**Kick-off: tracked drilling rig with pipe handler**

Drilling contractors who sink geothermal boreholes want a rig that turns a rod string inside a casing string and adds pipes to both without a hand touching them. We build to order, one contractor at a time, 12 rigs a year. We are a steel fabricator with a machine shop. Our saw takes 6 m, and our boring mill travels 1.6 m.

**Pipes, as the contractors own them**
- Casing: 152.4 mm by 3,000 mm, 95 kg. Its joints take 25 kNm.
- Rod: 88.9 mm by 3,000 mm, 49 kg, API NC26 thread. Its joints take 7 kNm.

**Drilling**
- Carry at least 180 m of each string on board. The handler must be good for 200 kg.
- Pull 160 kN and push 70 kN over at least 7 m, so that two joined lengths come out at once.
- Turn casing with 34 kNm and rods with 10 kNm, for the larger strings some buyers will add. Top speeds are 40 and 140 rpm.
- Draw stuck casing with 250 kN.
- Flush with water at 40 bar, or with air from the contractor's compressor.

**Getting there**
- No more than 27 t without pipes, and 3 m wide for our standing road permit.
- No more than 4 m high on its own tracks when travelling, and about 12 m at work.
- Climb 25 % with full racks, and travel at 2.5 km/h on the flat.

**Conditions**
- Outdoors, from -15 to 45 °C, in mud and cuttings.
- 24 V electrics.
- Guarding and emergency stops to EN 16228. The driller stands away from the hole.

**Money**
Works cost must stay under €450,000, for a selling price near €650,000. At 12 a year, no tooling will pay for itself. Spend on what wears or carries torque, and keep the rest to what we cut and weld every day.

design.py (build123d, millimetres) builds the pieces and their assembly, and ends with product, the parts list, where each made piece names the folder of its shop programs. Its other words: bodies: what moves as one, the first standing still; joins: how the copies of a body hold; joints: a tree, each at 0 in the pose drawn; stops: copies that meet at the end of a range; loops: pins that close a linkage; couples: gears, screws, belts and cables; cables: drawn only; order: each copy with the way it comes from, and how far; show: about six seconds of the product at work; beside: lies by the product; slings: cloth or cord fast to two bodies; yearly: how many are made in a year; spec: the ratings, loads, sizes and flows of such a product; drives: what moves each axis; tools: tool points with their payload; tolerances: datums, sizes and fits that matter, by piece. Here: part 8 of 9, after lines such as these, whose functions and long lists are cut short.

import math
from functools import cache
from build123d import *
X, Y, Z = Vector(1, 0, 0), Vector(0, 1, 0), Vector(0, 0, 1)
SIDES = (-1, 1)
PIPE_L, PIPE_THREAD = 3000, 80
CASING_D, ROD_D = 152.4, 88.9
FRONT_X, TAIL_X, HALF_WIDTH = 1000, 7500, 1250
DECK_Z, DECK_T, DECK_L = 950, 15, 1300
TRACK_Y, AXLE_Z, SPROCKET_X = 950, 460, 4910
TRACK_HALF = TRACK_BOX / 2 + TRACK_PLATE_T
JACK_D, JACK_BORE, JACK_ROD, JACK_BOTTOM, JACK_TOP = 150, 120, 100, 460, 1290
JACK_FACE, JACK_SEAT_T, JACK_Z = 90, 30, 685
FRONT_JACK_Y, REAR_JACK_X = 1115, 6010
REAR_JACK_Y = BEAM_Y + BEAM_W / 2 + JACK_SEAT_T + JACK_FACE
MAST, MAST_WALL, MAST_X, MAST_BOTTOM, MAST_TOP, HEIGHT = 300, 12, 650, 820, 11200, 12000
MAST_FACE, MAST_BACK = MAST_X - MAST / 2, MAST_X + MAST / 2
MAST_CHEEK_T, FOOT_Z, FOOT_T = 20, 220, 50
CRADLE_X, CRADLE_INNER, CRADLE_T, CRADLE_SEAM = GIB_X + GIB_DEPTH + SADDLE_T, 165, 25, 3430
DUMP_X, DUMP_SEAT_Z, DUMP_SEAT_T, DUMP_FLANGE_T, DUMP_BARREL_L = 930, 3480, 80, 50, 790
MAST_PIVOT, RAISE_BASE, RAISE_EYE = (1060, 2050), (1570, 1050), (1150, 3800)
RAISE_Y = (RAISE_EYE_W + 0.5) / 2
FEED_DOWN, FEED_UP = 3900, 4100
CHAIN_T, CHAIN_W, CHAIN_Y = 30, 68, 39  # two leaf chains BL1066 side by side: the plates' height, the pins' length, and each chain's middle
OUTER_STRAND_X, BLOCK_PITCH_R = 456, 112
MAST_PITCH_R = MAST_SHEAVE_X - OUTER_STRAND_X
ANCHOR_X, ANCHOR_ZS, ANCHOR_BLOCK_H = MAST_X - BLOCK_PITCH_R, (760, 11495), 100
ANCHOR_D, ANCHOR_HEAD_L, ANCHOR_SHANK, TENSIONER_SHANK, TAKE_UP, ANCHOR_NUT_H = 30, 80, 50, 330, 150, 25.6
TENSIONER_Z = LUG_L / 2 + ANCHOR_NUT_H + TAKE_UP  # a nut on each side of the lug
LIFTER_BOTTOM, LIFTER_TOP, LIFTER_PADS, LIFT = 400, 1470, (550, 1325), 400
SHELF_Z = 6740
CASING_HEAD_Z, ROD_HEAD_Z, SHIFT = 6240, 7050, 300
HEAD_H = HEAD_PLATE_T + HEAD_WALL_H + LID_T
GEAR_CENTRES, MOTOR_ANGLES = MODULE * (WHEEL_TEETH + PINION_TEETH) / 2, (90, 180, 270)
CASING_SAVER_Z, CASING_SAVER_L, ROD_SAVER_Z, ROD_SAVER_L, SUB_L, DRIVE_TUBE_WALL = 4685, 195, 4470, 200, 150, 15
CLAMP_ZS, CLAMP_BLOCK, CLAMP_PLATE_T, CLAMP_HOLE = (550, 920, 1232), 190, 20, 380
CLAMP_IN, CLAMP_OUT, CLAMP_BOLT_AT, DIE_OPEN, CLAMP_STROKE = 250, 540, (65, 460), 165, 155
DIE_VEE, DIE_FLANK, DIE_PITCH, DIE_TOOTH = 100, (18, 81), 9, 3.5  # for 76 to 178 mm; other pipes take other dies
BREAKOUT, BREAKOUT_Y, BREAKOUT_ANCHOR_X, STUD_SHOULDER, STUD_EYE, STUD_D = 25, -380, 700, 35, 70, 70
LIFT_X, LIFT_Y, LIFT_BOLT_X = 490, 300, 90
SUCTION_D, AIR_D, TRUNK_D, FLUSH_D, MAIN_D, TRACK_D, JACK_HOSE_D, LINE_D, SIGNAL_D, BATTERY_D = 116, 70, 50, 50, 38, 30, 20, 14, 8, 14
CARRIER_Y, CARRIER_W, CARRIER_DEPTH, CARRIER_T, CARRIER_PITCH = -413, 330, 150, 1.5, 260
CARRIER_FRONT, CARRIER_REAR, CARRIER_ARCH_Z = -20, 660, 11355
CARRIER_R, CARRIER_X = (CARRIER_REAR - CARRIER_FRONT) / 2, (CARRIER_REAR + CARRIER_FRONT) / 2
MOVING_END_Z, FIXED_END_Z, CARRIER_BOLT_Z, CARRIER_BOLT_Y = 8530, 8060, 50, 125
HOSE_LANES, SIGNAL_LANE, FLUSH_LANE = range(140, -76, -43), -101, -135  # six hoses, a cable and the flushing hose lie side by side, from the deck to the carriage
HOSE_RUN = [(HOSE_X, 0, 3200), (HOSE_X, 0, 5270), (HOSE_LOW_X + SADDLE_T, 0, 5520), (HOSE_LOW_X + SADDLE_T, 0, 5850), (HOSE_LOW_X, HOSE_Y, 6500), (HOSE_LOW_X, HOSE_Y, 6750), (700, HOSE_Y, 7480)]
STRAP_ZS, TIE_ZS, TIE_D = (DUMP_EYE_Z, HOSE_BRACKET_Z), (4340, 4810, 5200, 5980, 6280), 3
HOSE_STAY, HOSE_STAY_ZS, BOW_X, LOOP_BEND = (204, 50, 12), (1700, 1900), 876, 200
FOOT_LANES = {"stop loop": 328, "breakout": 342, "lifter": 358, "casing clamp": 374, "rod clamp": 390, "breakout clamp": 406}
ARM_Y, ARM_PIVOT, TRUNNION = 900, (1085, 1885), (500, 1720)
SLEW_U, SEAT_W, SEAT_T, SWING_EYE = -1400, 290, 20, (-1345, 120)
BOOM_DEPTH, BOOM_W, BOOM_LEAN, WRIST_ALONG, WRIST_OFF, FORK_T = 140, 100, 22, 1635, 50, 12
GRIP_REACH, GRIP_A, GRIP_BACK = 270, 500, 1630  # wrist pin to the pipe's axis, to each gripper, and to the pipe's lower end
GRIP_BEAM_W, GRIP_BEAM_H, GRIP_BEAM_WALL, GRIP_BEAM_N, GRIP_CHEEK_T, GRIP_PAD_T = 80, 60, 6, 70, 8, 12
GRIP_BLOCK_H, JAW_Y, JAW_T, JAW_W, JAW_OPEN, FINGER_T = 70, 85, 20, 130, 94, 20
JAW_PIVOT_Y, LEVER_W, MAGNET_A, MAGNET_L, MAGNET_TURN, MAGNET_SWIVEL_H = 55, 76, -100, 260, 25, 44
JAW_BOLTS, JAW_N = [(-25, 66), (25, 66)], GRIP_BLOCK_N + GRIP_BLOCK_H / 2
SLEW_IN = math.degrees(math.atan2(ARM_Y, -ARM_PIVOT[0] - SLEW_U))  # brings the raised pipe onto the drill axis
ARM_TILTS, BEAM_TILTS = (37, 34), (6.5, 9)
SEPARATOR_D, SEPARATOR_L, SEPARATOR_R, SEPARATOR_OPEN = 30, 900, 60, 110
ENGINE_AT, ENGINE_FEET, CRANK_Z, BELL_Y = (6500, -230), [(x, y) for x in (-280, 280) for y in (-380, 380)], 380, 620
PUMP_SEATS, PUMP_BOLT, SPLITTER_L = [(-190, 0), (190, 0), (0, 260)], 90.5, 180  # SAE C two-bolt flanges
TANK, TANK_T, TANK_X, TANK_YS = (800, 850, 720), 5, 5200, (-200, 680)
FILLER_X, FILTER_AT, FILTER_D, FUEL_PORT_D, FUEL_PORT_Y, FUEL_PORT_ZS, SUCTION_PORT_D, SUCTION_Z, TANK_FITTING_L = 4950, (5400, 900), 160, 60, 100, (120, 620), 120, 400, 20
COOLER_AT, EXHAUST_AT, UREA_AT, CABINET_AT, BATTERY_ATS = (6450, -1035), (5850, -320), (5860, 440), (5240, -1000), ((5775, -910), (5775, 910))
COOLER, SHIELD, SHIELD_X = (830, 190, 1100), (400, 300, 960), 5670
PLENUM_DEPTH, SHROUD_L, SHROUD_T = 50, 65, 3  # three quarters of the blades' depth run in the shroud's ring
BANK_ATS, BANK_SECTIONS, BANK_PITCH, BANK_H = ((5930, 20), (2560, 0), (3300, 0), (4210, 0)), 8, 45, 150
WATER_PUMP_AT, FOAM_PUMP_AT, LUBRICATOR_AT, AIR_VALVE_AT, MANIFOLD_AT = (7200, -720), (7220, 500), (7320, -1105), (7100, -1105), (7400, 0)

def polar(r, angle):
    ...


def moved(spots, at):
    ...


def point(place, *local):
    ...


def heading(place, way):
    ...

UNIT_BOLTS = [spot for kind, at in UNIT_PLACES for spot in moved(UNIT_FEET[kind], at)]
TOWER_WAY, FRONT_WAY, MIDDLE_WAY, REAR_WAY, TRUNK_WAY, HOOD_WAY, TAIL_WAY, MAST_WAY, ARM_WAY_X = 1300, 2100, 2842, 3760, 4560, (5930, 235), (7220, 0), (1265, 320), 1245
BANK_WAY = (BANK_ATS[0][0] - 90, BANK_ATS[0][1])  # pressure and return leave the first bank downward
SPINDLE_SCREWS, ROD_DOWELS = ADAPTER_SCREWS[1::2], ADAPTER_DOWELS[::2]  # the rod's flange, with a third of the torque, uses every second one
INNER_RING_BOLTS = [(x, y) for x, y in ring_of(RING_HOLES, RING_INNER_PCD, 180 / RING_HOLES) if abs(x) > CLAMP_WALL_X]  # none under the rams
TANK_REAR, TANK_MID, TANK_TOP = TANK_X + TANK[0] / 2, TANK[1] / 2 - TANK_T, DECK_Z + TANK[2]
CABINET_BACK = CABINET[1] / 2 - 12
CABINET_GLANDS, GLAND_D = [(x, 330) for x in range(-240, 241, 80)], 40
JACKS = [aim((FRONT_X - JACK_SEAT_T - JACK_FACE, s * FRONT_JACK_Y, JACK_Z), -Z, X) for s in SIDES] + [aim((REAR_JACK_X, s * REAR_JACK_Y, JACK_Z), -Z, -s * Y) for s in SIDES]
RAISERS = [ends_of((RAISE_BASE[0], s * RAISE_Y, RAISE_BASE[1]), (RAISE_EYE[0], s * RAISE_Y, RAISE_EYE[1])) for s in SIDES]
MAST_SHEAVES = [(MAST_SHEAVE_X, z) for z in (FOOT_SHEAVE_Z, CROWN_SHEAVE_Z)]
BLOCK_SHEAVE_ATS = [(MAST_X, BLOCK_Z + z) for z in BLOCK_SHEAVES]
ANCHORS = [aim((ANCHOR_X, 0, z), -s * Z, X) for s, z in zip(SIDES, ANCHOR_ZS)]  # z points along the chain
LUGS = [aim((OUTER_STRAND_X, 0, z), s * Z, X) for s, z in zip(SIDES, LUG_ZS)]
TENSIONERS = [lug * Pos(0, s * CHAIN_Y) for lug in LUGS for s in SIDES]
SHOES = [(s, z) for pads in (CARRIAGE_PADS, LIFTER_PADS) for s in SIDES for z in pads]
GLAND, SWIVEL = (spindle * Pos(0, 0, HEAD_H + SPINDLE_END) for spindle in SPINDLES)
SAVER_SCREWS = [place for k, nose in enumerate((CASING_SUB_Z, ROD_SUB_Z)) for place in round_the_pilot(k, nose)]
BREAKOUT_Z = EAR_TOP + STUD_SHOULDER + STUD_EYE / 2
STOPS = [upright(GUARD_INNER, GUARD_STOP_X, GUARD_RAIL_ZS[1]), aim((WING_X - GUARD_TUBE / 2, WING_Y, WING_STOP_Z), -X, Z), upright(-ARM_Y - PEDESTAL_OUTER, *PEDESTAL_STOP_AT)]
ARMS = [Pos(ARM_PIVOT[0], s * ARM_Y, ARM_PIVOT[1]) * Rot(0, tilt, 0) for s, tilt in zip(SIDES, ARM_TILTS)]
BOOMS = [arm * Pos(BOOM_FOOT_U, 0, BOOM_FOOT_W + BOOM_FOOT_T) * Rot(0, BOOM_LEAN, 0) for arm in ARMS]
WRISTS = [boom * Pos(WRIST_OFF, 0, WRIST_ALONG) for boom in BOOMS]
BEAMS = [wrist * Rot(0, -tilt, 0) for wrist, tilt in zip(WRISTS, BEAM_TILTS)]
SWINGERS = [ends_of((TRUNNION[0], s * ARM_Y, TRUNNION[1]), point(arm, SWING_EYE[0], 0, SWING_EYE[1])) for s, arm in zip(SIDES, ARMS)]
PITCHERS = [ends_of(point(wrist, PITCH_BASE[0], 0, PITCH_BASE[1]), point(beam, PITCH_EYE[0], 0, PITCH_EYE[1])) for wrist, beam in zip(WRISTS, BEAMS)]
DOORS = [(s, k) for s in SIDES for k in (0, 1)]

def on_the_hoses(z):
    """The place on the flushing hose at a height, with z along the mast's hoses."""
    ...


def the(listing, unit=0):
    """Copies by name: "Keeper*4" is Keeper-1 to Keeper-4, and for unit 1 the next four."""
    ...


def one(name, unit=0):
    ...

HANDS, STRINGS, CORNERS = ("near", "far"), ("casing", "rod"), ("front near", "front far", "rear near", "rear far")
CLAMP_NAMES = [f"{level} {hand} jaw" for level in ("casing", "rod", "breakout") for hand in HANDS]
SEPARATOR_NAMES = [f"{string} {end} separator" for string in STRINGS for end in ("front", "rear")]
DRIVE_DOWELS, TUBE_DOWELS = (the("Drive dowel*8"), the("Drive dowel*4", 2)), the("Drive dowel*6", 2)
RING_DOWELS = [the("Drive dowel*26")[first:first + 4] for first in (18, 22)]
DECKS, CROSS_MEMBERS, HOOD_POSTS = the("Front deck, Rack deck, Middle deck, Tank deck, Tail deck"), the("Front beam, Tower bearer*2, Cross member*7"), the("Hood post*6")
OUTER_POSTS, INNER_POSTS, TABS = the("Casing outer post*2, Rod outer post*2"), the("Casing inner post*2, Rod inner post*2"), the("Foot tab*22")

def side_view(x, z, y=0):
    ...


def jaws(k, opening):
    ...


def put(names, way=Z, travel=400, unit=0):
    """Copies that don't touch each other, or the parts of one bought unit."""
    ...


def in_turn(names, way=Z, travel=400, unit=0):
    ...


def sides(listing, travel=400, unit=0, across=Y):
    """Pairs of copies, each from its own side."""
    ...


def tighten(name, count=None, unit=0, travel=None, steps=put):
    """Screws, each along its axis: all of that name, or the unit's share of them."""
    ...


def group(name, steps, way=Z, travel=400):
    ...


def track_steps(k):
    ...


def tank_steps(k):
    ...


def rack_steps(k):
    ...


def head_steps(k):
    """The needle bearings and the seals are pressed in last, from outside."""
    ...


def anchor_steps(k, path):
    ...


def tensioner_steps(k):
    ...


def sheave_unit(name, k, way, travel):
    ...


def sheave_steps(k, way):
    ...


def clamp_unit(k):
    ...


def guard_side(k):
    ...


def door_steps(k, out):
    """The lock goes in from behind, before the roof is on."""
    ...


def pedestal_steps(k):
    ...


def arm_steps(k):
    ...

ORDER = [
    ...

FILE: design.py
    *track_steps(0), *track_steps(1), *({"put": the("Jack barrel, Jack ram", k), "path": [heading(jack, -X) * 15, 1400 * Z]} for k, jack in enumerate(JACKS)),
    *tighten("Jack bolt"), *put("Jack pad*4", -X, 400), *tighten("Pad bolt"),
    # Power pack and controls
    *tank_steps(0), *tank_steps(1), *tighten("Tank bolt", 8),
    *group("engine", [*put("Engine"), *put("Pump splitter", Y), *tighten("Bell bolt", steps=in_turn), *put("Pump*3", Y), *tighten("Pump bolt")], Z, 1400), *put([one("Unit bolt", len(UNIT_BOLTS) + k) for k in range(len(ENGINE_FEET))], Z, 30),
    *put("Cooler", -Y), *put("Exhaust unit, Urea tank, Battery*2, Valve bank*4, Foam pump, Line lubricator, Air valve, Flushing manifold", Z, 1800),
    *in_turn("Water pump, Pulsation damper", Z, 1000),
    *group("cabinet", [*put("Cabinet"), *put("Cable gland*7", Y, 50)], Z, 1300), *tighten("Unit bolt", len(UNIT_BOLTS)),
    *group("heat shield", [*put("Heat shield"), *put(TABS[20:21], -X, 50), *put(TABS[21:], -Y, 50)], Z, 1300), *tighten("Tank bolt", 2, 4),
    *put("Valve board, Controller, Radio receiver, Isolator, Safety relay, Contactor pair, Fuse block", -Y), *tighten("Board screw"), *tighten("Cabinet screw"), *put("Cabinet lid", -Y), *tighten("Cabinet lid screw"),
    # Housing
    *sides("Hood sill*2"), *tighten("Sill bolt"), *put("Duct side*2", -Y, 150), *put("Duct top", -Y, 150), *put(HOOD_POSTS, Z, 1300), *put("Hood rail*2"), *put("Hood end rail*2, Hood middle rail"), *put("Hood front, Hood rear", Z, 1300),
    *(step for k, (s, _) in enumerate(DOORS) for step in door_steps(k, s * Y)),
    *put("Rivet nut*8", Z, 50), *group("front roof", [*in_turn("Front roof, Aerial"), *put("Aerial nut", -Z, 30)]), *in_turn("Rear roof, Intake hood"),
    *put("Intake end*2, Grab rail, Roof plug*5"), *tighten("Roof bolt"),
    # Pedestals, raising cylinders and racks
    *pedestal_steps(0), *pedestal_steps(1), *put("Raise barrel, Raise rod", X, 300), *put("Raise barrel, Raise rod", X, 300, 1), *put("Raise base pin", -Y, 450),
    *put("Casing wall, Rod wall"), *put(TABS[8:12]), *put("Wall panel, Rod wall panel", -Y, 50), *put("Wall rib", -X, 250), *tighten("Rack bolt", 4, 2),
    *rack_steps(0), *rack_steps(1), *put("Front wall", Z, 1900),
    # Cradle and mast
    *group("mast", [*in_turn("Mast tube*2"), *put("Foot cheek*2", -Z), *put("Mast foot", -Z), *put("Crown cheek*2"), *put("Crown back, Mast saddle", X), *put("Mast doubler", X), *put("Dump lug*2", X),
                    *put("Chain guide*2", -X), *put("Mast rail*2", -X), *put("Mast rail*2", -X, 400, 1),
                    *sides("Feed stop*4"), *put("Hose bracket, Lamp bracket*3, Trough stay*4", -Y), *put("Lower trough, Upper trough", -Y), *put("Hose bulkhead", -Z, 100),
                    *anchor_steps(0, [-110 * Z, 400 * X]), *sheave_steps(0, X),
                    *put("Work lamp*2, Inclinometer", -Y), *tighten("Lamp screw"),
                    *put("Dump gib*3", -Y, 100), *put("Dump gib*3", Y, 100, 1),
                    *group("cradle", [*put("Cradle base"), *put("Cradle rib, Dump seat", X), *sides("Cradle cheek*2"), *sides("Raise lug*2"), *put("Cradle gusset*18", X, 50), *sides("Hose stay*2", 100, 1),
                                      *put("Cradle boss", Y, 500), *sides("Mast bush*2", 150)], X),
                    *tighten("Cradle bolt", 18), *tighten("Cradle bolt", 18, 1), *put("Dump barrel, Dump rod", X), *tighten("Cradle bolt", 4, 9), *put("Dump pin", -Y, 200), *tighten("Mast pin bolt", 1, 3)], -X),
    *put("Mast pin, Raise rod pin", -Y, 450), *tighten("Mast pin bolt", 3),
    # Feed
    *group("feed", [*put("Feed barrel, Feed rod"), *sides("Block plate*2", 100), *put("Block guide", -Z, 100),
                    *(step for k in (0, 1) for step in sheave_unit("Block sheave", k, X, 400)), *put("Block pin*3", -Y, 250), *tighten("Block pin bolt")], Z, 7700),
    *put("Sheave pin", -Y, 320, 2), *tighten("Feed pin bolt", 1, 2), *anchor_steps(1, [700 * Z]), *sheave_steps(1, Z), *put("Crown cover"), *tighten("Crown bolt"),
    # Carriage and heads
    *group("carriage", [*put("Carriage plate"), *put("Carriage side*2, Chain lug*2", X), *put("Head bracket*4", -X), *put("Bracket gusset*4, Shift gusset*2", -X),
                        *(step for k in range(len(TENSIONERS)) for step in tensioner_steps(k)),
                        *in_turn("Hose shelf, Shelf gusset, Guide upright, Hose guide, Guide cheek", -Y), *put("Hose bulkhead", -Z, 100, 1), *put("Hose hoop", Z, 100),
                        *in_turn("Pad shim*4", X), *put("Pad packer*4", X), *put("Wear pad*4", X), *tighten("Wear pad bolt", 8), *put("Shift barrel, Shift rod", -X), *tighten("Shift bolt")], -X, 700),
    *put("Keeper*4", X), *tighten("Keeper bolt", 16), *put("Hose strap*2", X, 100), *put("Head valve block", -Y), *tighten("Head valve screw"),
    {"put": the("Hose carrier"), "in_place": "wound"},  # unrolled into its troughs
    *tighten("Carrier screw"), *put("Carrier nut*2", -X, 20), *put("Carrier nut*2", X, 20, 1),
    *group("casing head", [*head_steps(0), *put("O-ring", Z, 100, 6), *in_turn("Rod gland, Rod tube seal, Gland cover", Z, 100), *tighten("Adapter screw", 4, 2),
                           *in_turn("Adapter O-ring, Casing adapter", -Z, 100), *tighten("Adapter screw", 8), *put(TUBE_DOWELS, -Z, 50)], -X, 900),
    *group("rod drive", [*put("Rod drive tube"), *put("Rod flange"), *put("Rod sub", -Z)], Z, 3000),
    {"group": "rod head", "steps": [*head_steps(1), *group("head hoop", put("Head hoop") + put("Hoop foot*2", -Z, 50), Z, 500), *tighten("Hoop screw"),
                                    *put("O-ring", -Z, 100, 7), *put("O-ring", Z, 100, 8), *put("Swivel stem, Swivel body"), *tighten("Swivel screw"), *tighten("Swivel arm screw")]},
    {"put": ["@rod head"], "path": [(0, 0, 100), (-900, 0, 0)]},

    *({"put": [one("Rod flange screw", k)], "path": [-75 * Z, Vector(x, y) * 2.5, math.copysign(700, y) * Y]} for k, (x, y) in enumerate(SPINDLE_SCREWS)), *tighten("Shift rod bolt", travel=800),
    *put("Guide rod*2", Z, 1500), *put("End cap*2", -Z, 100), *put("End cap*2", Z, 100, 1), *tighten("Guide rod bolt"),
    *group("casing drive", [*in_turn("Casing drive tube, Port tube, Casing flange, Flange O-ring"), *put("Casing sub", -Z),
                            *group("pot", [*in_turn("Pot, Pot lid"), *in_turn("Outlet flange, Discharge elbow", -X), *put("Discharge cup"), *in_turn("Pot holder, Pot foot", X),
                                           *sides("Pot seal*2", 50, 0, Z), *sides("Pot cover*2", 50, 0, Z), *tighten("Cover bolt", 12)], -Z, 1400)], -Z, 1800),
    *tighten("Casing flange bolt", steps=in_turn), *put("Pot shim", -Z, 300), *tighten("Pot bolt", steps=in_turn), *put("Casing saver", -Z, 400), *put("Rod saver", -Z, 200),
    *(step for k, place in enumerate(SAVER_SCREWS) for step in put("Saver screw", heading(place, Z), 30, k)),
    # Lifter, clamps and guard
    *group("lifter", [*put("Lifter plate"), *put("Lifter side*2", X), *sides("Lifter ear*2, Guard stay*2"), *put("Breakout stud"), *put("Clamp plate*4", -X), *put("Clamp web*4", -X, 700), *put("Clamp wall*8", -X, 700),
                      *in_turn("Pad shim*4", X, 400, 1), *put("Pad packer*4", X, 400, 1), *put("Wear pad*4", X, 400, 1), *tighten("Wear pad bolt", 8, 1)], -X, 700),
    *({"put": [one("Keeper", 4 + k)], "path": [(85 * X, 280 * Z)[k % 2], Vector(0, 400 * s, 20), -1200 * X]} for k, (s, _) in enumerate(SHOES[4:])), *tighten("Keeper bolt", 16, 1),
    *put("Lifter barrel, Lifter rod", -Y), *put("Lifter barrel, Lifter rod", Y, 400, 1), *tighten("Lifter bolt", steps=in_turn), *tighten("Lifter rod bolt"),
    *(step for k in range(4) for step in clamp_unit(k)), *sides("Clamp key*8", 40, 0, Z), *tighten("Clamp key screw", 16), *tighten("Clamp bolt", 16),
    *put(RING_DOWELS[0], Z, 50), *put("Breakout outer ring, Breakout inner ring", Z, 600), *tighten("Outer ring screw", travel=600),
    *group("breakout clamp", [*put("Breakout plate"), *put("Clamp wall*4", Z, 300, 2), *put("Breakout plate", Z, 400, 1), *put("Breakout stud", Z, 200, 1), *put(RING_DOWELS[1], -Z, 50), *clamp_unit(4), *clamp_unit(5),
                              *sides("Clamp key*4", 40, 2, Z), *tighten("Clamp key screw", 8, 2), *tighten("Clamp bolt", 8, 2)], Z, 500),
    *({"put": [one("Inner ring screw", k)], "path": [55 * Z, -y * Y, -x * X, 600 * Z]} for k, (x, y) in enumerate(INNER_RING_BOLTS)), *put("Breakout barrel, Breakout rod", Z, 200), *put("End cap*2", Z, 100, 2), *tighten("Stud bolt", travel=300, steps=in_turn),
    *guard_side(0), *guard_side(1), *group("gate", [*put("Gate rail*2"), *sides("Guard post*2", 100, 1), *put("Gate mesh", -X, 100)], -X),
    *put("Hinge pin leaf, Hinge middle leaf", -X, 100, 8), *put("Hinge pin leaf, Hinge middle leaf", -X, 100, 9), *put("Gate interlock, Gate tongue", Z, 100), *tighten("Interlock screw", travel=55),
    # Arms, stop buttons and console
    *arm_steps(0), *arm_steps(1), {"put": the("Display arm"), "path": [-40 * Y, 700 * Z]}, *put("Display", -Y), *tighten("Pedestal bolt", 2, 6), *tighten("Display screw"),
    {"put": the("Stop box, Emergency stop button"), "path": [-100 * Y, 300 * Z, -900 * X]},
    *(step for k, stop in enumerate(STOPS[1:], 1) for step in put("Stop box, Emergency stop button", heading(stop, Z), 100, k)), *tighten("Stop screw", travel=55), *tighten("Pedestal stop screw"),
    *in_turn("Tripod, Console"),
]


# ---------------------------------------------------------------- the rig at work

def arm_pose(k, raised=0, inward=0):
    string = STRINGS[k]
    return {f"{string} arm swing": -ARM_TILTS[k] * raised, f"{string} beam pitch": (BOOM_LEAN - BEAM_TILTS[k]) * raised, f"{string} arm slew": SLEW_IN * inward}


def over_rack(k, swing, slew, pitch, swivel=0):
    string = STRINGS[k]
    return {f"{string} arm swing": swing - ARM_TILTS[k], f"{string} arm slew": slew, f"{string} beam pitch": pitch - BEAM_TILTS[k], f"{string} magnet swivel": swivel}


def clamp(level, d=None):
    """Both jaws of a clamp shut on a pipe of that diameter, or open."""
    return dict.fromkeys(CLAMP_NAMES[2 * level:2 * level + 2], round(DIE_OPEN - d / 2 / math.sin(math.radians(DIE_VEE / 2)), 1) if d else 0)


PIPE_TOP = point(Pos(ARM_PIVOT[0], 0, ARM_PIVOT[1]) * ARMS[0].inverse() * WRISTS[0]).Z + PIPE_L + PIPE_THREAD / 2 - GRIP_BACK
CLEAR_FEED = 1800 + FOOT_Z
ABOVE_RACKS = over_rack(0, 70, -4.5, 2.4) | over_rack(1, 70, 1.1, 2.4)
IN_RACKS = over_rack(0, 107.5, -4.5, 39.4, 1.3) | over_rack(1, 110.2, 1.1, 42.2, 0.4)  # each pipe on its next free place
SHOW = [
    {"move": ABOVE_RACKS | {name: -SEPARATOR_OPEN for name in SEPARATOR_NAMES[2:]}, "seconds": 0.6},
    {"move": jaws(0, JAW_OPEN) | jaws(1, JAW_OPEN), "seconds": 0.2},
    {"move": IN_RACKS, "seconds": 0.8},
    {"move": ABOVE_RACKS, "seconds": 0.8},
    {"move": jaws(0, 0) | jaws(1, 0), "seconds": 0.2},
    {"move": arm_pose(0) | arm_pose(1), "seconds": 0.5},
    {"move": {"mast dump": -FOOT_Z, "feed": CLEAR_FEED, **arm_pose(0, 1), **arm_pose(1, 1)}, "seconds": 1.2},
    {"move": arm_pose(1, 1, 1), "seconds": 0.8},
    {"move": {"feed": PIPE_TOP + FOOT_Z - ROD_SAVER_Z - 50, "rod spindle": -720}, "seconds": 0.8},
    {"move": jaws(1, JAW_OPEN), "seconds": 0.2},
    {"move": jaws(1, 0), "seconds": 0.2},
    {"move": {"feed": CLEAR_FEED, "head shift": SHIFT}, "seconds": 0.6},
    {"move": arm_pose(1, 1), "seconds": 0.6},
    {"move": arm_pose(0, 1, 1), "seconds": 0.8},
    {"move": {"feed": PIPE_TOP + FOOT_Z - CASING_SAVER_Z - 75, "casing spindle": -360}, "seconds": 0.8},
    {"move": jaws(0, JAW_OPEN), "seconds": 0.2},
    {"move": jaws(0, 0), "seconds": 0.2},
    {"move": {"feed": CLEAR_FEED, "head shift": 0}, "seconds": 0.6},
    {"move": arm_pose(0, 1), "seconds": 0.6},
    {"move": {"feed": -FEED_DOWN, "casing spindle": -1080, "rod spindle": -2880, **arm_pose(0), **arm_pose(1)}, "seconds": 2, "steady": True},
    {"move": {"breakout": -BREAKOUT}, "seconds": 0.3},
    {"move": clamp(0, CASING_D) | clamp(2, CASING_D), "seconds": 0.3},
    {"move": {"breakout": 0}, "seconds": 0.3},
    {"move": clamp(2), "seconds": 0.3},
    {"move": {"feed": 0, "casing lifter": LIFT}, "seconds": 1.2},
    {"move": clamp(0) | clamp(1, ROD_D), "seconds": 0.3},
    {"move": {"casing lifter": 0, "mast dump": 0, **clamp(1)}, "seconds": 0.5},
    {"move": {"mast raise": 45, "near track": -180, "far track": -180}, "seconds": 1},
    {"move": {"mast raise": 0}, "seconds": 1},
]


# ---------------------------------------------------------------- chains, hoses and cables

# Hoses end on their ports without couplings. Their clips, their spiral guards at a plate's edge, drain and pilot lines and the tanks' dip pipes are left off
HOSE, STRIPED, WRAPPED, WIRE = "black rubber", "#b8901c rubber", "#c8c4c8 rubber", "black plastic"


def on(body, *corners, place=Pos()):
    """Corners of a route that move with a body."""
    return [(body, point(place, *corner)) for corner in corners]


def fixed(*corners):
    return on("frame", *corners)


def alongside(route, u, across=Y):
    """The route shifted sideways by u, which turns with it."""
    ways = [(b - a).normalized() for (_, a), (_, b) in zip(route, route[1:])]
    side, shifted = across * u, []
    for (body, at), into, out in zip(route, ways[:1] + ways, ways + ways[-1:]):
        mitre = side - into * (side.dot(out) / (1 + into.dot(out)))
        side = mitre - out * mitre.dot(out)
        shifted.append((body, at + mitre))
    return shifted


def lead(d, finish, route, bend=0):
    """A cable along a route, with each corner rounded as far as its legs allow. With a wide bend, two corners on different bodies make one free bow."""
    legs = [b - a for (_, a), (_, b) in zip(route, route[1:])]
    needs = [0, *(math.tan(math.radians(a.get_angle(b)) / 2) for a, b in zip(legs, legs[1:])), 0]
    radii = [(leg.length - 1) / max(a + b, 1e-6) for leg, a, b in zip(legs, needs, needs[1:])]
    through = [[*route[0], legs[0].normalized()]]
    for k, (body, at) in enumerate(route[1:-1], 1):
        reach = max(needs[k] * min(radii[k - 1], radii[k], bend or 5.5 * d), 0.4)
        through += [[body, at + leg.normalized() * (s * reach), leg.normalized()] for s, leg in zip(SIDES, legs[k - 1:k + 1])]
    bows = [k + j for k, (a, b) in enumerate(zip(through, through[1:])) if bend and a[0] != b[0] and (b[1] - a[1]).length < 2 for j in (0, 1)]
    return [{"d": d, "finish": finish, "through": [mark for k, mark in enumerate(through) if k not in bows] + [[*route[-1], legs[-1].normalized()]]}]


def pair(d, route, across=Y, signal=0, second=STRIPED, bend=0):
    """The two hoses of a cylinder or motor, and on the side that signal names, the cable of its encoder or magnet."""
    hoses = lead(d, HOSE, alongside(route, -d / 2 - 1, across), bend) + lead(d, second, alongside(route, d / 2 + 1, across), bend)
    return hoses + (lead(SIGNAL_D, WIRE, alongside(route, signal * (d + 2 + SIGNAL_D / 2), across)) if signal else [])


def over(body, x, z, r, start, turn, y):
    """A chain's half turn round a sheave, from an angle in side view."""
    return [[body, side_view(*moved([polar(r, a)], (x, z))[0], y), side_view(*polar(turn, a + 90))] for a in range(start, start + 181 * turn, 45 * turn)]


def feed_chains(end):
    """Two leaf chains BL1066 (347 kN each) from the carriage round the sheave at one end of the mast and the block's sheave to their anchors.

    Each is drawn as two cords that span its plates' height and its pins' length"""
    way = SIDES[end]
    start, anchor = point(LUGS[end], 0, 0, TENSIONER_Z + ANCHOR_HEAD_L), point(ANCHORS[end], 0, 0, ANCHOR_BLOCK_H / 2 + ANCHOR_HEAD_L)
    return [{"d": CHAIN_T, "finish": "blackened steel",
             "through": [["carriage", start + y * Y, way * Z], *over("mast", *MAST_SHEAVES[end], MAST_PITCH_R, 180, -way, y),
                         *over("block", *BLOCK_SHEAVE_ATS[1 - end], BLOCK_PITCH_R, 0, -way, y), ["mast", anchor + y * Y, way * Z]]}
            for y in (s * CHAIN_Y + j * (CHAIN_W - CHAIN_T) / 2 for s in SIDES for j in SIDES)]


BANK_TOP, BANK_HALF, MAST_HOSE_Z = DECK_Z + BANK_H, BANK_SECTIONS * BANK_PITCH / 2, 740
ARM_JOBS = ("swing", "slew", "pitch", "grip")
# A section of its own for each job. Cylinders that always work together (two that raise, two that lift, a clamp's two jaws, an arm's two grippers) share one.
# The limiters are set to 350 bar for raise and clamps, 320 for dump, 255 for shift, 250 for jacks, heads, lifter, breakout and feed upward,
# 200 for feed downward and the arms, and 120 where the long swing cylinders push
SECTIONS = (("outlet", "near track", "far track", "water pump", "foam pump", "rear near jack", "rear far jack", "inlet"),
            ("raise", "dump", "feed", "shift", "casing head", "rod head"),
            ("casing clamp", "rod clamp", "breakout clamp", "breakout", "lifter", "front near jack", "front far jack"),
            tuple(f"{string} {job}" for string in STRINGS for job in ARM_JOBS))


def from_port(job, side, z):
    """From the top of a job's section, at side from its middle, up to z."""
    (x, y), jobs = next((at, jobs) for at, jobs in zip(BANK_ATS, SECTIONS) if job in jobs)
    x += BANK_PITCH * (jobs.index(job) + 0.5) - BANK_HALF
    return fixed((x, y + side, BANK_TOP), (x, y + side, z))


def from_bank(job, side, x, y, low, rise):
    """From there over to a window in the deck at x, and down through it."""
    return from_port(job, side, BANK_TOP + rise) + fixed((x, y, BANK_TOP + rise), (x, y, low))


def up_the_mast(u):
    """At u from the middle of the mast's hoses: up through the tower, along inside the cradle, round to the mast's near side and over the carrier."""
    lane, crest = CARRIER_Y + u, CARRIER_ARCH_Z + CARRIER_R
    return (fixed((1800, u, MAST_HOSE_Z), (TOWER_WAY + 25, u, MAST_HOSE_Z), (TOWER_WAY - 10, u, 1850))
            + on("mast", *((x, y + u, z) for x, y, z in HOSE_RUN), (CARRIER_REAR, lane, 7950), (CARRIER_REAR, lane, crest), (CARRIER_FRONT, lane, crest))
            + on("carriage", (CARRIER_FRONT, lane, MOVING_END_Z - 180)))


def mast_hose(k, end):
    start = from_bank(("shift", "casing head", "rod head")[k // 2], 25 - 50 * (k % 2), FRONT_WAY + 60, HOSE_LANES[k], MAST_HOSE_Z, 120 + 15 * k)
    return lead(MAIN_D, (HOSE, STRIPED)[k % 3 == 1], start + up_the_mast(HOSE_LANES[k]) + end)


def hose_tie(z):
    place, r = on_the_hoses(z), (FLUSH_D + TIE_D) / 2
    far = (HOSE_LANES[0] - FLUSH_LANE) * heading(place, Y).Y + (MAIN_D + TIE_D) / 2
    return lead(TIE_D, WIRE, on("mast", (r, 100, 0), (r, far, 0), (-r, far, 0), (-r, -r, 0), (r, -r, 0), (r, 100, 0), place=place))


CASING_PORT_Z, ROD_PORT_Z = CASING_HEAD_Z + HEAD_H + 365, ROD_HEAD_Z + HEAD_H + 345
MOTOR_R = 74
MOTOR_FACE = GEAR_CENTRES + MOTOR_R - 2
HEAD_ENDS = [  # to the valve block's bulkhead on the shelf, to the near casing motor, and to the near rod motor
    *(on("carriage", (x - 90, -330, 7900), (x, -385, ROD_HEAD_Z + HEAD_H + SHIFT + 70), (x, -385, SHELF_Z + 12)) for x in (360, 315)),
    *(on("carriage", (150 + x, -480, 7850), (150 + x, -500, 7150), (x, -560, CASING_PORT_Z), (x, -MOTOR_FACE, CASING_PORT_Z)) for x in (22, -22)),
    *(on("carriage", (x, -560, 8050)) + on("rod head", (x, -560, ROD_PORT_Z), (x, -MOTOR_FACE, ROD_PORT_Z)) for x in (22, -22)),
]


def flushing_hoses():
    """A compressor's air (25 m3/min at 25 bar) comes through the inlet valve and the lubricator; water and foam join it in the manifold, from which one hose goes to the swivel."""
    (x, y), (oil_x, oil_y), pump_y = MANIFOLD_AT, LUBRICATOR_AT, WATER_PUMP_AT[1] + 200
    hoses = lead(AIR_D, HOSE, fixed((AIR_VALVE_AT[0] + 60, oil_y, 1150), (oil_x - 70, oil_y, 1150)))
    hoses += lead(AIR_D, HOSE, fixed((oil_x + 50, oil_y + 50, 1320), (x + 50, oil_y + 130, 1320), (x + 50, -420, 1320), (x, -300, 1320), (x, y - 150, 1320)))
    hoses += lead(MAIN_D, HOSE, fixed((7300, pump_y, 1380), (7300, -420, 1380), (x, -290, 1180), (x, y - 150, 1180)))
    hoses += lead(JACK_HOSE_D, HOSE, fixed((7290, FOAM_PUMP_AT[1] - 160, 1150), (7290, 280, 1150), (x, 230, 1150), (x, y + 150, 1150)))
    deck = fixed((x - 60, y, 1300), (TAIL_WAY[0] - 60, y, 1300), (TAIL_WAY[0] + 20, y, MAST_HOSE_Z), (6700, 0, MAST_HOSE_Z), (6200, 385, MAST_HOSE_Z), (2500, 385, MAST_HOSE_Z))
    swivel = on("carriage", (300, -590, 7750), (290, -620, 6720), (-130, -620, 6720)) + on("rod head", (-130, -450, 7990), (0, 0, 7990), (0, 0, SWIVEL.position.Z + 400))
    return hoses + lead(FLUSH_D, WRAPPED, deck + up_the_mast(FLUSH_LANE) + swivel)


def motor_links(head):
    """The three motors of a head are fed side by side."""
    body, z = ("carriage", "rod head")[head], (CASING_PORT_Z, ROD_PORT_Z)[head]
    return [hose for s in SIDES for hose in pair(22, on(body, (-MOTOR_R, s * GEAR_CENTRES, z), (-GEAR_CENTRES, s * GEAR_CENTRES, z), (-GEAR_CENTRES, s * MOTOR_R, z)), Z)]


def arm_hoses(k):
    """Up through the pedestal, along inside the arm, round the slew actuator and under the boom's cover."""
    s, name, arm, boom, beam = SIDES[k], STRINGS[k], ARMS[k], BOOMS[k], BEAMS[k]
    hoses = []
    for j, job in enumerate(ARM_JOBS):
        x, y = ARM_WAY_X + 16 * j - 10, s * ARM_Y
        route = from_bank(f"{name} {job}", 0, REAR_WAY + 20 * j - 30, s * 90, 700 - 20 * j, 80 + 20 * j)
        route += fixed((1560 + 45 * j, s * 90, 700 - 20 * j), (1470 + 25 * j, s * 300, 890), (x + 40, s * 640, 890), (x, s * 760, 890), (x, y, 890), (x, y, 1640 + 20 * j))
        if job == "swing":
            route += fixed((900, y, 1640)) + on(name + " swing barrel", (0, -170, -110), (0, -47.5, -110), place=SWINGERS[k][0])
        else:
            w = 20 * j - 40
            route += fixed((950 + w, y, 1640 + 20 * j)) + on(name + " arm", (-240, 0, 118 + w), (-1240 - w, 0, 212 + w), place=arm)
            side = on(name + " arm", (-1240 - w, 0, 350 + w), (-1215 + w, -150, 430 + w), place=arm)
            if job == "slew":
                route += on(name + " arm", (-1240 - w, 0, 385), (SLEW_U + 115, 0, 385), place=arm)
            elif job == "pitch":
                route += side + on(name + " boom", (100, -150, 280), place=boom) + on(name + " pitch barrel", (-150, 0, 170), (-31, 0, 170), place=PITCHERS[k][0])
            else:
                route += side + on(name + " boom", (-10, -170, 20), (-95, -60, 70), (-92, 0, 160), (-92, 0, 1450), (-190, 0, 1700), place=boom)
                route += on(name + " beam", (-120, 0, 250), (30, -65, 290), (JAW_N, -65, 310), (JAW_N, -65, GRIP_A - JAW_W / 2), place=beam)
        hoses += pair(JACK_HOSE_D if job == "swing" else LINE_D, route, signal=-s if job == "grip" else 1, second=HOSE)
    body = GRIP_A - JAW_W / 2
    n, end = JAW_N + 25, MAGNET_A + MAGNET_L / 2  # the magnet's cable lies in a bow, which follows the swivel
    hoses += lead(SIGNAL_D, WIRE, on(name + " beam", (n, -25, body), (n, 70, body - 80), place=beam) + on(name + " magnet", (n, 70, end + 80), (n, -25, end), place=beam), 300)
    hoses += lead(SIGNAL_D, WIRE, on(name + " beam", (JAW_N - 4, -45, body), (JAW_N - 4, -45, 250), (JAW_N - 4, -62, 100), (JAW_N - 4, -62, MAGNET_A + 60), place=beam))  # the swivel's motor
    link = [(JAW_N, 58, body), (JAW_N, 58, body - 60), (GRIP_BEAM_N, 72, body - 150)]
    return hoses + pair(LINE_D, on(name + " beam", *link, *((n, y, -a) for n, y, a in reversed(link)), place=beam), heading(beam, X), second=HOSE)


def over_the_pivot(y, low, body, bottom, xs):
    """From under the deck up beside the tower, over the mast's pivot, and down into a loop between xs, whose other side rises to a body."""
    top = MAST_PIVOT[1] + (MAST_WAY[0] - BOW_X) / 2
    return (fixed((MAST_WAY[0], y, low), (MAST_WAY[0], y, top)) + on("cradle", (BOW_X, y, top), (BOW_X, y, HOSE_STAY_ZS[1] - 100))
            + on("mast", (xs[0], y, 1500), (xs[0], y, bottom)) + on(body, (xs[1], y, bottom)))


def to_the_foot(job, s, *loop):
    """Likewise for a job's pair of hoses on the side s."""
    k, y = SECTIONS[2].index(job), s * FOOT_LANES[job]
    inner, low = s * (62 + 16 * k), 605
    return from_bank(job, s * 35, MIDDLE_WAY, inner, low, 70 + 34 * k) + fixed((1750 + 40 * k, inner, low), (1450 + 40 * k, y, low)) + over_the_pivot(y, low, *loop)


def foot_hoses():
    """To the six clamp cylinders, the two lifter cylinders and the breakout cylinder."""
    hoses, loop, top = [], (940, 740), CLAMP_ZS[2]
    for s in SIDES:
        for level, z in enumerate(CLAMP_ZS):
            job, y, port = SECTIONS[2][level], s * (488 + 16 * level), (CLAMP_BLOCK / 2, s * 520, z)
            route = to_the_foot(job, s, "lifter", 740, loop) + on("lifter", (loop[1], s * FOOT_LANES[job], top), (540, y, top))
            if level < 2:
                route += on("lifter", (540, y, z + 130), (330, s * 520, z), port)
            else:  # a second loop, as this clamp turns
                route += on("lifter", (540, y, top - 230)) + on("breakout clamp", (250, y, top - 230), (250, y, top), port)
            hoses += pair(LINE_D, route, X, bend=LOOP_BEND)
        hoses += pair(LINE_D, to_the_foot("lifter", s, "mast", 380, loop) + on("mast", (loop[1], s * FOOT_LANES["lifter"], 860), (660, s * LIFT_Y, 860), (LIFT_X + 60, s * LIFT_Y, 860)), X, bend=LOOP_BEND)
    return hoses + pair(LINE_D, to_the_foot("breakout", -1, "lifter", 1100, (975, 797)) + on("lifter", (797, -FOOT_LANES["breakout"], 1680))
                        + on("breakout barrel", (560, BREAKOUT_Y, 1680), (560, BREAKOUT_Y, BREAKOUT_Z + 60)), X, bend=LOOP_BEND)


def far_side_up(y, x, lane):
    """From under the deck along the cradle's far cheek at x, up the mast's far side, and round to its back."""
    cheek = CRADLE_INNER + CRADLE_T + 17
    return (fixed((1800, y, 760), (MAST_WAY[0], y, 760), (MAST_WAY[0], y, 1900)) + on("cradle", (x + 150, 250, 2250), (x, cheek, 2450))
            + on("mast", (x, cheek, 3200), (x, cheek, 4950), (x - 230, 170, 5400), (x - 230, 170, 6900), (MAST_BACK + 22, 170, 7300), (MAST_BACK + 22, lane, 7700)))


def frame_hoses():
    oil, tank_face = TANK_YS[1], TANK_REAR + TANK_FITTING_L
    pump_xs, pump_y, pump_z = [ENGINE_AT[0] - x for x, _ in PUMP_SEATS], 760, DECK_Z + CRANK_Z
    hoses = lead(SUCTION_D, HOSE, fixed((tank_face, oil, DECK_Z + SUCTION_Z), (5950, oil, DECK_Z + SUCTION_Z), (pump_xs[1] - 100, pump_y - 30, DECK_Z + SUCTION_Z)))
    hoses += lead(SUCTION_D, HOSE, fixed((pump_xs[1] + 100, pump_y, pump_z), (pump_xs[0] - 100, pump_y, pump_z))) + lead(AIR_D, HOSE, fixed((pump_xs[2], pump_y, pump_z + 25), (pump_xs[2], pump_y, pump_z + 190)))
    for k, (x, (_, up)) in enumerate(zip(pump_xs, PUMP_SEATS)):  # pressure
        inlet = from_port("inlet", 45 - 45 * k, 1750)[::-1]
        hoses += lead(MAIN_D, STRIPED, fixed((x, pump_y + 45 * k - 45, pump_z + up + 70), (x, pump_y + 45 * k - 45, 1850 + 40 * k), (inlet[0][1].X, 520, 1850 + 40 * k)) + inlet)
    filter_z, cooler_face, (engine_x, engine_y) = TANK_TOP + 60, COOLER_AT[1] + COOLER[1] / 2 + PLENUM_DEPTH, ENGINE_AT
    hoses += lead(AIR_D, HOSE, from_port("outlet", 30, filter_z) + fixed((5770, FILTER_AT[1] - 240, filter_z), (FILTER_AT[0] + 80, FILTER_AT[1] - 52, filter_z)))  # return
    hoses += lead(TRACK_D, HOSE, fixed((pump_xs[0] + 50, 910, pump_z), (6900, 910, pump_z), (6900, 910, 1800), (6900, -700, 1800), (6845, -820, 1800), (6845, cooler_face, 1800)))  # oil through the cooler
    hoses += lead(TRACK_D, HOSE, fixed((6835, cooler_face, 1900), (6835, -700, 1900), (6835, -500, 2080), (6835, FILTER_AT[1] - 30, 2080), (5850, FILTER_AT[1] - 30, 2080), (5650, FILTER_AT[1], filter_z),
                                       (FILTER_AT[0] + 95, FILTER_AT[1], filter_z)))
    hoses += lead(TRUNK_D, HOSE, fixed((6680, cooler_face, 2020), (engine_x + 40, -450, 2060), (engine_x + 40, -450, DECK_Z + 920)))  # coolant
    hoses += lead(TRUNK_D, HOSE, fixed((6835, cooler_face, 1060), (6850, -420, 1060), (engine_x + 150, -420, 1060)))
    hoses += lead(AIR_D, HOSE, fixed((6100, cooler_face, 1980), (6100, -620, 1980), (6210, engine_y - 100, 1820)))  # charge air
    hoses += lead(AIR_D, HOSE, fixed((6760, cooler_face, 1960), (6760, -620, 1960), (6780, -330, 1800), (6780, -130, 1700), (engine_x + 140, -10, 1700)))
    hoses += lead(100, "stainless steel", fixed((engine_x - 360, -200, 1810), (EXHAUST_AT[0] + 135, EXHAUST_AT[1] + 65, 1780)))  # exhaust pipe, lagged
    hoses += lead(SIGNAL_D, HOSE, fixed((UREA_AT[0], UREA_AT[1] - 90, DECK_Z + 560), (UREA_AT[0], UREA_AT[1] - 90, 1980), (*EXHAUST_AT, 1980), (*EXHAUST_AT, DECK_Z + 960)))
    hoses += pair(TRUNK_D, fixed((*BANK_WAY, DECK_Z), (*BANK_WAY, 600), (5300, 0, 600), (TRUNK_WAY + 15, 0, 600),
                                 (TRUNK_WAY + 15, 0, 1040), (BANK_ATS[3][0] + BANK_HALF, 0, 1040)))
    for front, rear in zip(BANK_ATS[1:], BANK_ATS[2:]):  # pressure and return pass on from bank to bank
        hoses += pair(TRUNK_D, fixed((rear[0] - BANK_HALF, 0, 1060), (front[0] + BANK_HALF, 0, 1060)))
    for s, hand in zip(SIDES, HANDS):
        x = 5960 + 45 * s
        hoses += pair(TRACK_D, from_port(f"{hand} track", 0, 1260) + fixed((x, HOOD_WAY[1], 1260), (x, HOOD_WAY[1], AXLE_Z), (5400, s * 250, AXLE_Z), (SPROCKET_X, s * 250, AXLE_Z),
                                                                          (SPROCKET_X, s * (TRACK_Y - TRACK_HALF - 135), AXLE_Z)))
        hoses += pair(JACK_HOSE_D, from_port(f"rear {hand} jack", 0, 1620) + fixed((6110, s * 150, 1620), (6110, s * 600, 1620), (REAR_JACK_X, s * (REAR_JACK_Y + 40), 1480),
                                                                                  (REAR_JACK_X, s * (REAR_JACK_Y + 40), JACK_TOP)))
        hoses += pair(JACK_HOSE_D, from_bank(f"front {hand} jack", 0, REAR_WAY + 70, s * 150, 570, 170)
                      + fixed((1500, s * 150, 570), (1100, s * 420, 495), (1100, s * FRONT_JACK_Y, 495), (FRONT_X - JACK_SEAT_T - JACK_FACE + JACK_D / 2, s * FRONT_JACK_Y, 495)))
        hoses += pair(LINE_D, from_port("raise", s * 35, 1160) + fixed((2000, s * RAISE_Y, 1120)) + on("raise barrels", (0, -190, 240), (0, -81, 240), place=RAISERS[s > 0][0]))
    cheek, port_z = -CRADLE_INNER - CRADLE_T - 17, DUMP_SEAT_Z + DUMP_BARREL_L - 25
    hoses += pair(LINE_D, from_bank("dump", 0, FRONT_WAY - 20, -160, 790, 60) + fixed((1800, -250, 790), (MAST_WAY[0], -250, 790), (MAST_WAY[0], -250, 1900))
                  + on("cradle", (1130, -250, 2250), (960, cheek, 2450), (DUMP_X, cheek, port_z - 400), (DUMP_X, cheek - 20, port_z), (DUMP_X, -65, port_z)))
    for job, y, end in (("water pump", 960, ((7060, -110, 1150), (WATER_PUMP_AT[0], -110, 1150), (WATER_PUMP_AT[0], WATER_PUMP_AT[1] + 460, 1150))),
                        ("foam pump", 1030, ((7060, 700, 1560), (*FOAM_PUMP_AT, 1560), (*FOAM_PUMP_AT, DECK_Z + 480)))):
        hoses += pair(LINE_D, from_port(job, 0, 1700) + fixed((6150, y, 1700), (6150, y, 1150), (7060, y, 1150), *end))
    for z, x, high in ((DECK_Z + FUEL_PORT_ZS[0], 5700, 1940), (DECK_Z + FUEL_PORT_ZS[1], 5680, 1990)):  # fuel and its return, on the side away from the exhaust
        hoses += lead(LINE_D, HOSE, fixed((tank_face, FUEL_PORT_Y, z), (x, FUEL_PORT_Y, z), (x, FUEL_PORT_Y, high), (6200, FUEL_PORT_Y, high), (6200, FUEL_PORT_Y, high - 480), (engine_x - 190, FUEL_PORT_Y, high - 480)))
    for d, finish, u in ((TRACK_D, HOSE, 0), (TRACK_D, STRIPED, 32), (SIGNAL_D, WIRE, 54)):  # feed cylinder and its encoder
        lane, z = 40 + u, MAST_TOP + 40 + u
        hoses += lead(d, finish, from_bank("feed", u - 16, FRONT_WAY, 110 + u, 760, 200) + far_side_up(255 + u, 915 + u, lane)
                      + on("mast", (MAST_BACK + 22, lane, 10700), (935, 62, 11000), (935, 62, z), (MAST_X + 64, 62, z)))
    return hoses


def in_cabinet(gland, x, z):
    """From the foot of a unit in the cabinet out through a gland."""
    at, back = CABINET_AT[0] + CABINET_GLANDS[gland][0], CABINET_AT[1] + CABINET_BACK
    level = DECK_Z + CABINET_GLANDS[gland][1]
    return fixed((CABINET_AT[0] + x, back - 45, DECK_Z + z), (CABINET_AT[0] + x, back - 45, DECK_Z + z - 40), (at, back - 70, level), (at, back + 100 + 20 * gland, level))
